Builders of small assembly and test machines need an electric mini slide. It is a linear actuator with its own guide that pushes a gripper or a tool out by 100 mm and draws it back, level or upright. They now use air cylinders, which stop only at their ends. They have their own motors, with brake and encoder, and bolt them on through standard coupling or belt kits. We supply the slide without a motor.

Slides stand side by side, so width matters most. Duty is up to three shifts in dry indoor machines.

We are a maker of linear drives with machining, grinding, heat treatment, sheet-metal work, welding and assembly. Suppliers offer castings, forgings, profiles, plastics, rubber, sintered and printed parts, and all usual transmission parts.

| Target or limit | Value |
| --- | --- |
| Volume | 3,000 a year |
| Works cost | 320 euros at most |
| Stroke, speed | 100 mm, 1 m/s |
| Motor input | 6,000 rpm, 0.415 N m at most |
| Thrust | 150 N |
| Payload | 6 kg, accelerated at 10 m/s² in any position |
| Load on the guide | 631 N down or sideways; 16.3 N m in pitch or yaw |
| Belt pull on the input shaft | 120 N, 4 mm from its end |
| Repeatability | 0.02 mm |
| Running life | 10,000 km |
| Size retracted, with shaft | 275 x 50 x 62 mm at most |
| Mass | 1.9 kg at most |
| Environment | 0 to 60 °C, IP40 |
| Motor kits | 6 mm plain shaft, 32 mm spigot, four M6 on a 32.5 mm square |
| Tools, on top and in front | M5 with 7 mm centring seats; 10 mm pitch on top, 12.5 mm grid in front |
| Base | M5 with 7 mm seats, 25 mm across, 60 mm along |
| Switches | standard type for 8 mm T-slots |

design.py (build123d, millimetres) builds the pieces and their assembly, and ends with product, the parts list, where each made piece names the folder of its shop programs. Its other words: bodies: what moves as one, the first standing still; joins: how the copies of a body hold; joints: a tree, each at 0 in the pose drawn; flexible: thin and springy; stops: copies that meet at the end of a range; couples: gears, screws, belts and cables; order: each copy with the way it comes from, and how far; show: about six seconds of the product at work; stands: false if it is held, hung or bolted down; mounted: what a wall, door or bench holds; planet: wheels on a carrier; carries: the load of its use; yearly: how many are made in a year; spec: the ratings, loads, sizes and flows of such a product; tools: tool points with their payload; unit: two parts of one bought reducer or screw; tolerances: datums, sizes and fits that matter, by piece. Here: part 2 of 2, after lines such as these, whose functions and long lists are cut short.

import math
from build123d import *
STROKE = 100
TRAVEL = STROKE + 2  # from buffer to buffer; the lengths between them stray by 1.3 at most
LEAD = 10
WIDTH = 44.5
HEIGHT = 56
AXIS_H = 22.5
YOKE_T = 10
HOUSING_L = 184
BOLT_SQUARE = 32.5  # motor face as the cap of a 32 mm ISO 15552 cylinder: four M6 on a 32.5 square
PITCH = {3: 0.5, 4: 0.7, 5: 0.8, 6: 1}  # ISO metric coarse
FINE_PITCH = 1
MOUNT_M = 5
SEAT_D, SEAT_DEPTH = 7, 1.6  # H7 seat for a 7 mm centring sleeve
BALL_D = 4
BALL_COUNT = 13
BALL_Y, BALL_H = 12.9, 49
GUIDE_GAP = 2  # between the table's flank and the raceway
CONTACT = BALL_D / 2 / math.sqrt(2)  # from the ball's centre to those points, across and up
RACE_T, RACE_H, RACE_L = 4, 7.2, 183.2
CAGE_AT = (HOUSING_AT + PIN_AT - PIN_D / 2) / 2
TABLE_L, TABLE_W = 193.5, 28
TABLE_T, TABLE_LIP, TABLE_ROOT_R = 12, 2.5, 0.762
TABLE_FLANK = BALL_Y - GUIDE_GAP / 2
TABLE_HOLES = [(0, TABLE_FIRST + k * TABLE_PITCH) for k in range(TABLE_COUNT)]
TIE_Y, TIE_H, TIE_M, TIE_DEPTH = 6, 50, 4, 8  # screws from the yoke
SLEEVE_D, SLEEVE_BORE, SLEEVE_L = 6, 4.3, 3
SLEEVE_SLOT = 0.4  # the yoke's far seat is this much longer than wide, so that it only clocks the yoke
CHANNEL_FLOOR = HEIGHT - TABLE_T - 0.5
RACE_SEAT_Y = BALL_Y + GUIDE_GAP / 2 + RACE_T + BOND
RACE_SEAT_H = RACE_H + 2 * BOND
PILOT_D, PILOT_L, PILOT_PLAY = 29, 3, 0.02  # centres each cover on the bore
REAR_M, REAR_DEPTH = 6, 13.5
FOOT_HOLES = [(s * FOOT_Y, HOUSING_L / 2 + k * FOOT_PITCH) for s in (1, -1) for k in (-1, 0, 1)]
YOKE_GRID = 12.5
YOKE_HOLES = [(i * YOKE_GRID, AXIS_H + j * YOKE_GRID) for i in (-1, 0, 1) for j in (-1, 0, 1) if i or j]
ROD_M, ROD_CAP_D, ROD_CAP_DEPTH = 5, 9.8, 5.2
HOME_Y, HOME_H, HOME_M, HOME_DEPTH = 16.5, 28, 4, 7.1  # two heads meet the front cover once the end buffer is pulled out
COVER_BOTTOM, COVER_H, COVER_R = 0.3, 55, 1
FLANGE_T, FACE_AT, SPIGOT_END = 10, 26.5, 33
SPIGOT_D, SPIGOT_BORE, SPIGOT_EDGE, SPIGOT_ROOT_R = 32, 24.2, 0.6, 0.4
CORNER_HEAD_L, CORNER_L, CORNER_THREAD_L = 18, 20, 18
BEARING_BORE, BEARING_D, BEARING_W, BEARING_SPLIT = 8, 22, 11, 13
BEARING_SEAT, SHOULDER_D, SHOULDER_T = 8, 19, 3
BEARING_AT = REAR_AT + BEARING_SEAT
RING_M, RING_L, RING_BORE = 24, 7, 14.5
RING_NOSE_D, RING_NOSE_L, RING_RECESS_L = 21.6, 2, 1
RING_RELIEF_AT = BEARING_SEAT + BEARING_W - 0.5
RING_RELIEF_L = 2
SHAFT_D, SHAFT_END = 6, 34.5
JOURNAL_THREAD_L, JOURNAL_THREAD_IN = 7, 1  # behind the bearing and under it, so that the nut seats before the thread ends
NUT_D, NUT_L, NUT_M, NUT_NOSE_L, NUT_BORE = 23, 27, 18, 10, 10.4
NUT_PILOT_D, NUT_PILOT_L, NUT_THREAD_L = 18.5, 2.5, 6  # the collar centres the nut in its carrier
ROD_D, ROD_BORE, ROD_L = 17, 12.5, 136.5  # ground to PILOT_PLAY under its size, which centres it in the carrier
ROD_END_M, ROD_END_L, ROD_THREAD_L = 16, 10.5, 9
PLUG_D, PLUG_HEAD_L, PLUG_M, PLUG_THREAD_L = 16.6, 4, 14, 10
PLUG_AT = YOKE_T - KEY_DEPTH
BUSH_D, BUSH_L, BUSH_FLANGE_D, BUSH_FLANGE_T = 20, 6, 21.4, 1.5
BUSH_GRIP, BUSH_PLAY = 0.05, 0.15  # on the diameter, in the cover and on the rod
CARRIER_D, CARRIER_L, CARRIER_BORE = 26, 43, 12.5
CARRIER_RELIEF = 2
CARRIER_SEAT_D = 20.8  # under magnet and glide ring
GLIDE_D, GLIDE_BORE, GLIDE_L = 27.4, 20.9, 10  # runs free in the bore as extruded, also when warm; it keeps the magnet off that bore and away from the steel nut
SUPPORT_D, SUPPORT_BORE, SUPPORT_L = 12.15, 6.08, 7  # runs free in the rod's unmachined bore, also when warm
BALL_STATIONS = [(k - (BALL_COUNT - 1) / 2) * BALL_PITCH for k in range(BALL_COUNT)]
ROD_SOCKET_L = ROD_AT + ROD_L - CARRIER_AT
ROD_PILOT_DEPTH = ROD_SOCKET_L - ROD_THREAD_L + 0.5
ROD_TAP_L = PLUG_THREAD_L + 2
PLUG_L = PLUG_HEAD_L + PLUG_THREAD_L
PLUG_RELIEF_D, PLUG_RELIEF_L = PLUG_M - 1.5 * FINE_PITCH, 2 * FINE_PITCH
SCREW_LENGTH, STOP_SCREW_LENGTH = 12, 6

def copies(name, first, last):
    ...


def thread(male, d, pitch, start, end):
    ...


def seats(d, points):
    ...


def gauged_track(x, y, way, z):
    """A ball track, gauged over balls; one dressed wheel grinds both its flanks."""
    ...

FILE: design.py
BALL_SCREW = "ball screw and nut 10 x 10, two starts, ends machined to drawing, 2.5 kN"
BEARING = "double-row angular contact ball bearing 30/8-2RS, 8 x 22 x 11, 5.2 kN"
FORWARD, BACK = [-1, 0, 0], [1, 0, 0]
FAR_BALLS, NEAR_BALLS = copies("Guide ball", 1, BALL_COUNT), copies("Guide ball", BALL_COUNT + 1, 2 * BALL_COUNT)
ROWS = [("far", 1, FAR_BALLS[0], "Raceway-1"), ("near", -1, NEAR_BALLS[0], "Raceway-2")]
BALL_SPIN = math.degrees(0.5 / CONTACT)  # degrees for each mm of the table
DEGREES_A_MM = 360 / LEAD  # of the shaft, for the table
TOOL_POINT = [0, 0, AXIS_H + YOKE_GRID / 2]
TILT_MOMENT = 16300  # N mm about the middle of the cages

product = {
    "name": "Electric mini slide with ball screw, size 45, 100 mm stroke",
    "yearly": 3000,
    "pieces": {
        "Housing": {"folder": "housing", "material": "aluminium 6063-T6", "finish": "anodised aluminium"},
        "Table": {"folder": "table", "material": "bearing steel 100Cr6", "finish": "ground steel"},
        "Raceway": {"folder": "raceway", "material": "bearing steel 100Cr6", "finish": "ground steel"},
        "Ball cage": {"folder": "ball_cage", "material": "acetal (POM)", "finish": "black plastic"},
        "Yoke": {"folder": "yoke", "material": "aluminium 6061-T6", "finish": "anodised aluminium"},
        "Front cover": {"folder": "front_cover", "material": "aluminium A380", "finish": "#c9c9ce paint"},
        "Rear cover": {"folder": "rear_cover", "material": "aluminium A380", "finish": "#c9c9ce paint",
                       "threads": [{**thread(False, RING_M, FINE_PITCH, 0, 0), "from": [0, AXIS_H, RING_RELIEF_AT + RING_RELIEF_L], "to": [0, AXIS_H, FACE_AT]}]},
        "Corner screw": {"folder": "corner_screw", "material": "bolt steel 23MnB4", "finish": "zinc steel",
                         "threads": [thread(True, REAR_M, PITCH[REAR_M], -CORNER_L, CORNER_THREAD_L - CORNER_L)]},
        "Retaining ring": {"folder": "retaining_ring", "material": "free-cutting steel 11SMnPb30", "finish": "blackened steel",
                           "threads": [thread(True, RING_M, FINE_PITCH, RING_NOSE_L, RING_L)]},
        "Shaft nut": {"folder": "shaft_nut", "material": "free-cutting steel 11SMnPb30", "finish": "nickel steel"},
        "Nut carrier": {"folder": "nut_carrier", "material": "aluminium 6061-T6", "finish": "aluminium",
                        "threads": [thread(False, ROD_END_M, FINE_PITCH, ROD_PILOT_DEPTH, ROD_SOCKET_L - CARRIER_RELIEF)]},
        "Glide ring": {"folder": "glide_ring", "material": "acetal (POM)", "finish": "white plastic"},
        "Rod": {"folder": "rod", "material": "stainless steel 304", "finish": "stainless steel",
                "threads": [thread(True, ROD_END_M, FINE_PITCH, ROD_L - ROD_THREAD_L, ROD_L), thread(False, PLUG_M, FINE_PITCH, 0, ROD_TAP_L)]},
        "Rod plug": {"folder": "rod_plug", "material": "free-cutting steel 11SMnPb30", "finish": "zinc steel",
                     "threads": [thread(True, PLUG_M, FINE_PITCH, PLUG_HEAD_L + PLUG_RELIEF_L, PLUG_L)]},
        "Rod bush": {"folder": "rod_bush", "material": "acetal (POM)", "finish": "white plastic"},
        "Wiper": {"folder": "wiper", "material": "TPU", "finish": "dark grey rubber"},
        "Tip support": {"folder": "tip_support", "material": "acetal (POM)", "finish": "white plastic"},
        "End buffer": {"folder": "end_buffer", "material": "rubber NBR", "finish": "dark grey rubber"},
        "Buffer ring": {"folder": "buffer_ring", "material": "rubber NBR", "finish": "black rubber"},
        "Ball screw": {"bought": BALL_SCREW, "material": "bearing steel", "finish": "bright steel", "grams": 105,
                       "threads": [thread(True, BEARING_BORE, FINE_PITCH, BEARING_W - JOURNAL_THREAD_IN, BEARING_W + JOURNAL_THREAD_L)]},
        "Ball nut": {"bought": BALL_SCREW, "material": "bearing steel", "finish": "grey steel", "grams": 74,
                     "threads": [thread(True, NUT_M, FINE_PITCH, -NUT_NOSE_L, NUT_THREAD_L - NUT_NOSE_L)]},
        "Ball return": {"bought": BALL_SCREW, "material": "acetal (POM)", "finish": "white plastic", "grams": 0.4},
        "Bearing outer ring": {"bought": BEARING, "material": "bearing steel", "finish": "ground steel", "grams": 14},
        "Bearing inner ring": {"bought": BEARING, "material": "bearing steel", "finish": "ground steel", "grams": 6},
        "Magnet": {"bought": "bonded ferrite ring magnet 27 x 21 x 7, anisotropic, Br 0.25 T, magnetised along", "material": "ferrite", "finish": "dark grey plastic", "grams": 5.8},  # ordered to size
        "Breather filter": {"bought": "sintered bronze filter disc 5 x 2, 40 micron", "material": "sintered bronze", "finish": "bronze", "grams": 0.2},
        "Guide ball": {"bought": f"BALL {BALL_D}"},  # grade 5, stocked in steps of 0.001, and chosen for each slide from the gauged widths of table and raceways
        "Cage stop pin": {"bought": "slotted spring pin ISO 8752 2 x 10, heavy duty, 2.82 kN", "material": "spring steel", "finish": "oiled spring steel", "grams": 0.146, "flexible": True},
        "Circlip": {"bought": "shaft circlip DIN 471 6 x 0.7, groove 5.7 x 0.8", "material": "spring steel", "finish": "blackened spring steel", "grams": 0.14, "flexible": True},
        "Centring sleeve": {"bought": "centring sleeve 6 x 4.3 x 3, ground", "material": "stainless steel", "finish": "stainless steel", "grams": 0.3},
        "Cap screw": {"bought": "ISO4762 M4x12"},
        "Rod screw": {"bought": "ISO4762 M5x12"},
        "Homing stop screw": {"bought": "low head socket cap screw DIN 7984 M4 x 6", "material": "steel", "finish": "zinc steel", "grams": 1.3,
                              "threads": [thread(True, HOME_M, PITCH[HOME_M], -STOP_SCREW_LENGTH, 0)]},
        "Set screw": {"bought": "ISO4026 M3x3"},
    },
    "bodies": {
        "frame": ["Housing-1"],
        "spindle": ["Ball screw-1", "Bearing inner ring-1", "Shaft nut-1", "Set screw-1", "Tip support-1", "Circlip-1"],  # the support floats on its journal
        "slide": ["Table-1", "Yoke-1", "Rod-1", "Rod plug-1", "Rod screw-1", "Nut carrier-1", "Ball nut-1", *copies("Ball return", 1, 2), "Glide ring-1",
                  "Magnet-1", "Buffer ring-1", "End buffer-1", *copies("Cap screw", 5, 6), *copies("Centring sleeve", 1, 2),
                  *copies("Homing stop screw", 1, 2), *copies("Cage stop pin", 1, 2)],
        "far cage": ["Ball cage-1", *FAR_BALLS[1:]],
        "near cage": ["Ball cage-2", *NEAR_BALLS[1:]],
        "far ball": FAR_BALLS[:1],
        "near ball": NEAR_BALLS[:1],
    },
    "joins": [
        *[[raceway, "Housing-1", "glue"] for raceway in copies("Raceway", 1, 2)],
        ["Breather filter-1", "Housing-1", "press"],
        ["Rod bush-1", "Front cover-1", "press"],
        ["Wiper-1", "Front cover-1", "snap"],
        ["End buffer-1", "Table-1", "press"],
        ["Buffer ring-1", "Rod-1", "press"],
        *[[insert, "Ball nut-1", "press"] for insert in copies("Ball return", 1, 2)],
        ["Ball nut-1", "Nut carrier-1", "glue"],  # the threads that carry the nut's torque to the yoke are bonded
        ["Rod-1", "Nut carrier-1", "glue"],
        ["Rod plug-1", "Rod-1", "glue"],
        ["Retaining ring-1", "Rear cover-1", "glue"],  # medium thread lock, as on every screw; it can be undone
        *[[pin, "Table-1", "press"] for pin in copies("Cage stop pin", 1, 2)],
    ],
    "joints": [
        {"name": "slide", "type": "slide", "on": "frame", "moves": "slide", "at": [CAGE_AT, 0, BALL_H], "axis": FORWARD, "range": [0, TRAVEL]},
        {"name": "input shaft", "type": "hinge", "on": "frame", "moves": "spindle", "at": [BEARING_AT + BEARING_W / 2, 0, AXIS_H], "axis": BACK, "range": [0, TRAVEL * DEGREES_A_MM]},
        *[{"name": f"{side} cage", "type": "slide", "on": "frame", "moves": f"{side} cage", "at": [CAGE_AT, s * BALL_Y, BALL_H], "axis": FORWARD, "range": [0, TRAVEL / 2]}
          for side, s, _, _ in ROWS],
        *[{"name": f"{side} ball", "type": "hinge", "on": f"{side} cage", "moves": f"{side} ball", "at": [CAGE_AT + BALL_STATIONS[0], s * BALL_Y, BALL_H], "axis": [0, 0, -s]}
          for side, s, _, _ in ROWS],
    ],
    "couples": [
        {"follows": "slide", "drive": "input shaft", "ratio": 1 / DEGREES_A_MM, "between": ["Ball nut-1", "Ball screw-1"], "unit": True},
        *[{"follows": f"{side} ball", "drive": "slide", "ratio": BALL_SPIN, "between": [ball, "Table-1"], "friction": True, "planet": True} for side, _, ball, _ in ROWS],
        *[{"follows": f"{side} cage", "drive": "slide", "ratio": 0.5, "between": [ball, raceway], "friction": True, "planet": True} for side, _, ball, raceway in ROWS],
    ],
    "stops": [
        {"joint": "slide", "at": 0, "between": ["End buffer-1", "Rear cover-1"]},
        {"joint": "slide", "at": TRAVEL, "between": ["Buffer ring-1", "Front cover-1"]},
    ],
    "tools": [{"on": "Yoke-1", "at": TOOL_POINT, "payload_kg": 6}],
    "order": [
        {"group": "carrier", "steps": [
            {"put": ["Nut carrier-1"]},
            {"put": ["Magnet-1"], "from": BACK, "travel": 20},
            {"put": ["Glide ring-1"], "from": BACK, "travel": 15}]},
        {"group": "rod", "steps": [
            {"put": ["Rod-1"]},
            {"put": ["Rod plug-1"], "from": FORWARD, "travel": 15},
            {"put": ["Buffer ring-1"], "from": BACK, "travel": 25}]},
        {"group": "screw", "steps": [
            {"put": ["Ball screw-1", "Ball nut-1", *copies("Ball return", 1, 2)]},
            {"put": ["@carrier"], "from": FORWARD, "travel": 160},
            {"put": ["Tip support-1"], "from": FORWARD, "travel": 15},
            {"put": ["Circlip-1"], "from": FORWARD, "travel": 8},
            {"put": ["@rod"], "from": FORWARD, "travel": 130}]},
        {"group": "lock", "steps": [
            {"put": ["Shaft nut-1"]},
            {"put": ["Set screw-1"], "from": [0, 0, -1], "travel": 6}]},
        {"group": "drive", "steps": [
            {"put": ["Rear cover-1"]},
            {"put": ["Bearing outer ring-1", "Bearing inner ring-1"], "from": BACK, "travel": 30},
            {"put": ["Retaining ring-1"], "from": BACK, "travel": 20},
            {"put": ["@screw"], "from": FORWARD, "travel": 50},
            {"put": ["@lock"], "from": BACK, "travel": 30}]},  # a collet tightens the nut; the key reaches its set screw through a radial hole of the spigot
        {"group": "far row", "steps": [
            {"put": ["Ball cage-1"]},
            {"put": FAR_BALLS, "from": [0, 1, 0], "travel": 8}]},
        {"group": "near row", "steps": [
            {"put": ["Ball cage-2"]},
            {"put": NEAR_BALLS, "from": [0, -1, 0], "travel": 8}]},
        {"group": "guide", "steps": [
            {"put": ["Table-1"]},
            {"put": ["End buffer-1"], "from": BACK, "travel": 10},
            {"put": ["Cage stop pin-1"], "from": [0, 1, 0], "travel": 12},
            {"put": ["Cage stop pin-2"], "from": [0, -1, 0], "travel": 12},
            {"put": ["@far row"], "from": [0, 1, 0], "travel": 8},
            {"put": ["@near row"], "from": [0, -1, 0], "travel": 8}]},
        {"group": "front", "steps": [
            {"put": ["Front cover-1"]},
            {"put": ["Rod bush-1"], "from": FORWARD, "travel": 12},
            {"put": ["Wiper-1"], "from": FORWARD, "travel": 8}]},
        {"group": "yoke", "steps": [
            {"put": ["Yoke-1"]},
            {"put": copies("Homing stop screw", 1, 2), "from": BACK, "travel": 10}]},
        {"put": ["Housing-1"]},
        {"put": ["Breather filter-1"], "from": [0, 1, 0], "travel": 12},
        # The raceways are laid into the wet epoxy. A ground magnetic master, set from the base and the pilot seats, holds them by their tracks
        # until it has cured at 30 C: they copy its straightness and its width within 0.002, whatever the seats are like.
        {"put": ["Raceway-1"], "path": [[0, -8, 0], [0, 0, 15]]},
        {"put": ["Raceway-2"], "path": [[0, 8, 0], [0, 0, 15]]},
        # The housing is warmed to 55 C, which opens the guide to 0.015 of play round the cold table. Two blades of the loading nest push the filled cages
        # in with the table, to their place: no ball is loaded until the housing has cooled.
        {"put": ["@guide"], "from": FORWARD, "travel": 200},
        {"put": ["@drive"], "from": BACK, "travel": 205},
        {"put": copies("Corner screw", 1, 4), "from": BACK, "travel": 45},
        {"put": ["@front"], "from": FORWARD, "travel": 25},
        {"put": copies("Cap screw", 1, 4), "from": FORWARD, "travel": 25},
        {"put": copies("Centring sleeve", 1, 2), "from": FORWARD, "travel": 8},
        {"put": ["@yoke"], "from": FORWARD, "travel": 12},
        {"put": copies("Cap screw", 5, 6), "from": FORWARD, "travel": 20},
        {"put": ["Rod screw-1"], "from": FORWARD, "travel": 20},
    ],
    "show": [
        {"move": {"input shaft": STROKE * DEGREES_A_MM}, "seconds": 1.6},
        {"move": {"input shaft": 0.4 * STROKE * DEGREES_A_MM}, "seconds": 1.2},
        {"move": {"input shaft": 0.8 * STROKE * DEGREES_A_MM}, "seconds": 1},
        {"move": {"input shaft": 0}, "seconds": 1.8},
    ],
    "stands": False,
    "mounted": ["Housing-1"],
    "carries": [{"on": ["Table-1"], "newtons": 60}],
    "tolerances": {
        "Housing": {"general": "ISO 2768-mK", "datums": [[0, 0, HOUSING_L / 2], [PILOT_D / 2, AXIS_H, HOUSING_L - PILOT_L / 2], [0, CHANNEL_FLOOR - 1, HOUSING_L]], "features": [
            *seats(PILOT_D, [(0, AXIS_H, PILOT_L / 2), (0, AXIS_H, HOUSING_L - PILOT_L / 2)]),
            *[{"at": [s * RACE_SEAT_Y, BALL_H, HOUSING_L / 2], "place": 0.05} for s in (1, -1)],
            *[{"at": [s * (RACE_SEAT_Y - 1), BALL_H + k * RACE_SEAT_H / 2, HOUSING_L / 2], "place": 0.05} for s in (1, -1) for k in (1, -1)],
            {"at": [0, CHANNEL_FLOOR - 1, 0], "place": 0.1},
            *seats(SEAT_D, [(x, SEAT_DEPTH / 2, z) for x, z in FOOT_HOLES])]},
        "Raceway": {"general": "ISO 2768-mK", "datums": [[GUIDE_GAP / 2 + RACE_T, 0, 0], [GUIDE_GAP / 2 + RACE_T / 2, -RACE_H / 2, 0]], "features": [gauged_track(0, 0, 1, 0)]},
        "Table": {"general": "ISO 2768-mK", "datums": [[TABLE_FLANK, 0, TABLE_L / 2], [TABLE_W / 2, -TABLE_LIP / 2, TABLE_L / 2], [0, -1, 0]], "features": [
            *[gauged_track(s * BALL_Y, BALL_H - HEIGHT, -s, TABLE_L / 2) for s in (1, -1)],
            {"at": [0, -TABLE_T / 2, 0], "place": 0.003},  # square to the tracks, as the yoke sets the rod by it
            {"at": [0, -1, TABLE_L], "place": 0.1},
            *seats(SEAT_D, [(x, -SEAT_DEPTH / 2, z) for x, z in TABLE_HOLES]), *seats(SLEEVE_D, [(s * TIE_Y, TIE_H - HEIGHT, SEAT_DEPTH / 2) for s in (1, -1)])]},
        "Yoke": {"general": "ISO 2768-mK", "datums": [[0, TIE_H, YOKE_T], [-TIE_Y - SLEEVE_D / 2, TIE_H, YOKE_T - SEAT_DEPTH / 2]], "features": [
            *seats(SEAT_D, [(x, y, SEAT_DEPTH / 2) for x, y in YOKE_HOLES]), *seats(SLEEVE_D, [(-TIE_Y, TIE_H, YOKE_T - SEAT_DEPTH / 2)]),
            {"at": [TIE_Y + (SLEEVE_SLOT + SLEEVE_D) / 2, TIE_H, YOKE_T - SEAT_DEPTH / 2], "size": "H7", "position": 0.04},
            {"at": [0, AXIS_H, (ROD_CAP_DEPTH + PLUG_AT) / 2], "position": 0.1},
            {"at": [0, AXIS_H + ROD_M, PLUG_AT], "place": 0.01}]},
        "Front cover": {"general": "ISO 2768-mK", "datums": [[0, CHANNEL_FLOOR - 1, 0], [(PILOT_D - PILOT_PLAY) / 2, AXIS_H, PILOT_L / 2]], "features": [
            {"at": [(PILOT_D - PILOT_PLAY) / 2, AXIS_H, PILOT_L / 2], "size": "h7"},
            {"at": [BUSH_D / 2, AXIS_H, 0], "size": "H7", "position": 0.04}]},
        "Rear cover": {"general": "ISO 2768-mK", "datums": [[0, COVER_H - 1, 0], [(PILOT_D - PILOT_PLAY) / 2, AXIS_H, -PILOT_L / 2]], "features": [
            {"at": [(PILOT_D - PILOT_PLAY) / 2, AXIS_H, -PILOT_L / 2], "size": "h7"},
            {"at": [BEARING_D / 2, AXIS_H, BEARING_SEAT + BEARING_W / 2], "size": "H7", "position": 0.04, "ra": 0.8},
            {"at": [SPIGOT_D / 2, AXIS_H, FACE_AT + 1], "size": "h7", "position": 0.04}]},
        "Nut carrier": {"general": "ISO 2768-fH", "datums": [[CARRIER_SEAT_D / 2 - 0.6, 0, CARRIER_L], [NUT_PILOT_D / 2, 0, CARRIER_L - NUT_PILOT_L / 2]], "features": [
            {"at": [NUT_PILOT_D / 2, 0, CARRIER_L - NUT_PILOT_L / 2], "size": "H7"},
            {"at": [ROD_D / 2, 0, ROD_PILOT_DEPTH / 2], "size": "H7", "position": 0.02}]},
        "Rod": {"general": "ISO 2768-fH", "datums": [[(ROD_D - PILOT_PLAY) / 2, 0, ROD_L / 2], [PLUG_M / 2 + 0.6, 0, 0]], "features": [
            {"at": [(ROD_D - PILOT_PLAY) / 2, 0, ROD_L / 2], "size": "h6", "ra": 0.4},
            {"at": [PLUG_M / 2 + 0.6, 0, 0], "place": 0.01},
            {"at": [ROD_BORE / 2 + 0.6, 0, ROD_L], "place": 0.1}]},
        "Rod plug": {"general": "ISO 2768-fH", "datums": [[PLUG_D / 2 - 0.6, 0, PLUG_HEAD_L]], "features": [{"at": [ROD_M, 0, 0], "place": 0.01}]},
        "Rod bush": {"general": "ISO 2768-fH", "features": [
            {"at": [(BUSH_D + BUSH_GRIP) / 2, 0, -BUSH_L / 2], "size": [0, 0.04]}, {"at": [(ROD_D + BUSH_PLAY) / 2, 0, -BUSH_L / 2], "size": "H9"}]},
        "Glide ring": {"general": "ISO 2768-mK", "features": [{"at": [GLIDE_D / 2, 0, GLIDE_L / 2], "size": "h9"}]},
        "Tip support": {"general": "ISO 2768-fH", "features": [
            {"at": [SUPPORT_D / 2, 0, SUPPORT_L / 2], "size": "h9"}, {"at": [SUPPORT_BORE / 2, 0, SUPPORT_L / 2], "size": "H9"}]},
    },
    "spec": {
        "size": [BEARING_AT + SHAFT_END, WIDTH, HEIGHT], "grams": 1570, "ip": 40, "celsius": [0, 60], "rpm": 6000,
        "work": [{"drive": "input shaft", "by": "motor", "out": "slide", "travel": STROKE, "newtons": 150, "rated": 415}],
        "loads": [
            {"on": "Table-1", "newtons": 631, "way": [0, 0, -1], "at": [CAGE_AT, 0, HEIGHT]},
            {"on": "Table-1", "newtons": 631, "way": [0, 1, 0], "at": [CAGE_AT, 0, HEIGHT]},
            *[{"on": "Yoke-1", "newtons": round(TILT_MOMENT / CAGE_AT), "way": way, "at": TOOL_POINT} for way in ([0, 0, -1], [0, 1, 0])],  # rated pitch and yaw
            {"on": "Yoke-1", "newtons": 150, "way": BACK, "at": TOOL_POINT},
            {"on": "Ball screw-1", "newtons": 120, "way": [0, 0, -1], "at": [BEARING_AT + SHAFT_END - 4, 0, AXIS_H]},
            {"joint": "input shaft", "newton_metres": 0.51},
        ],
        "mates": [["Rear cover-1", f"holes {BOLT_SQUARE}"], ["Table-1", f"M{MOUNT_M}"], ["Yoke-1", f"M{MOUNT_M}"], ["Housing-1", f"M{MOUNT_M}"]],
    },
}
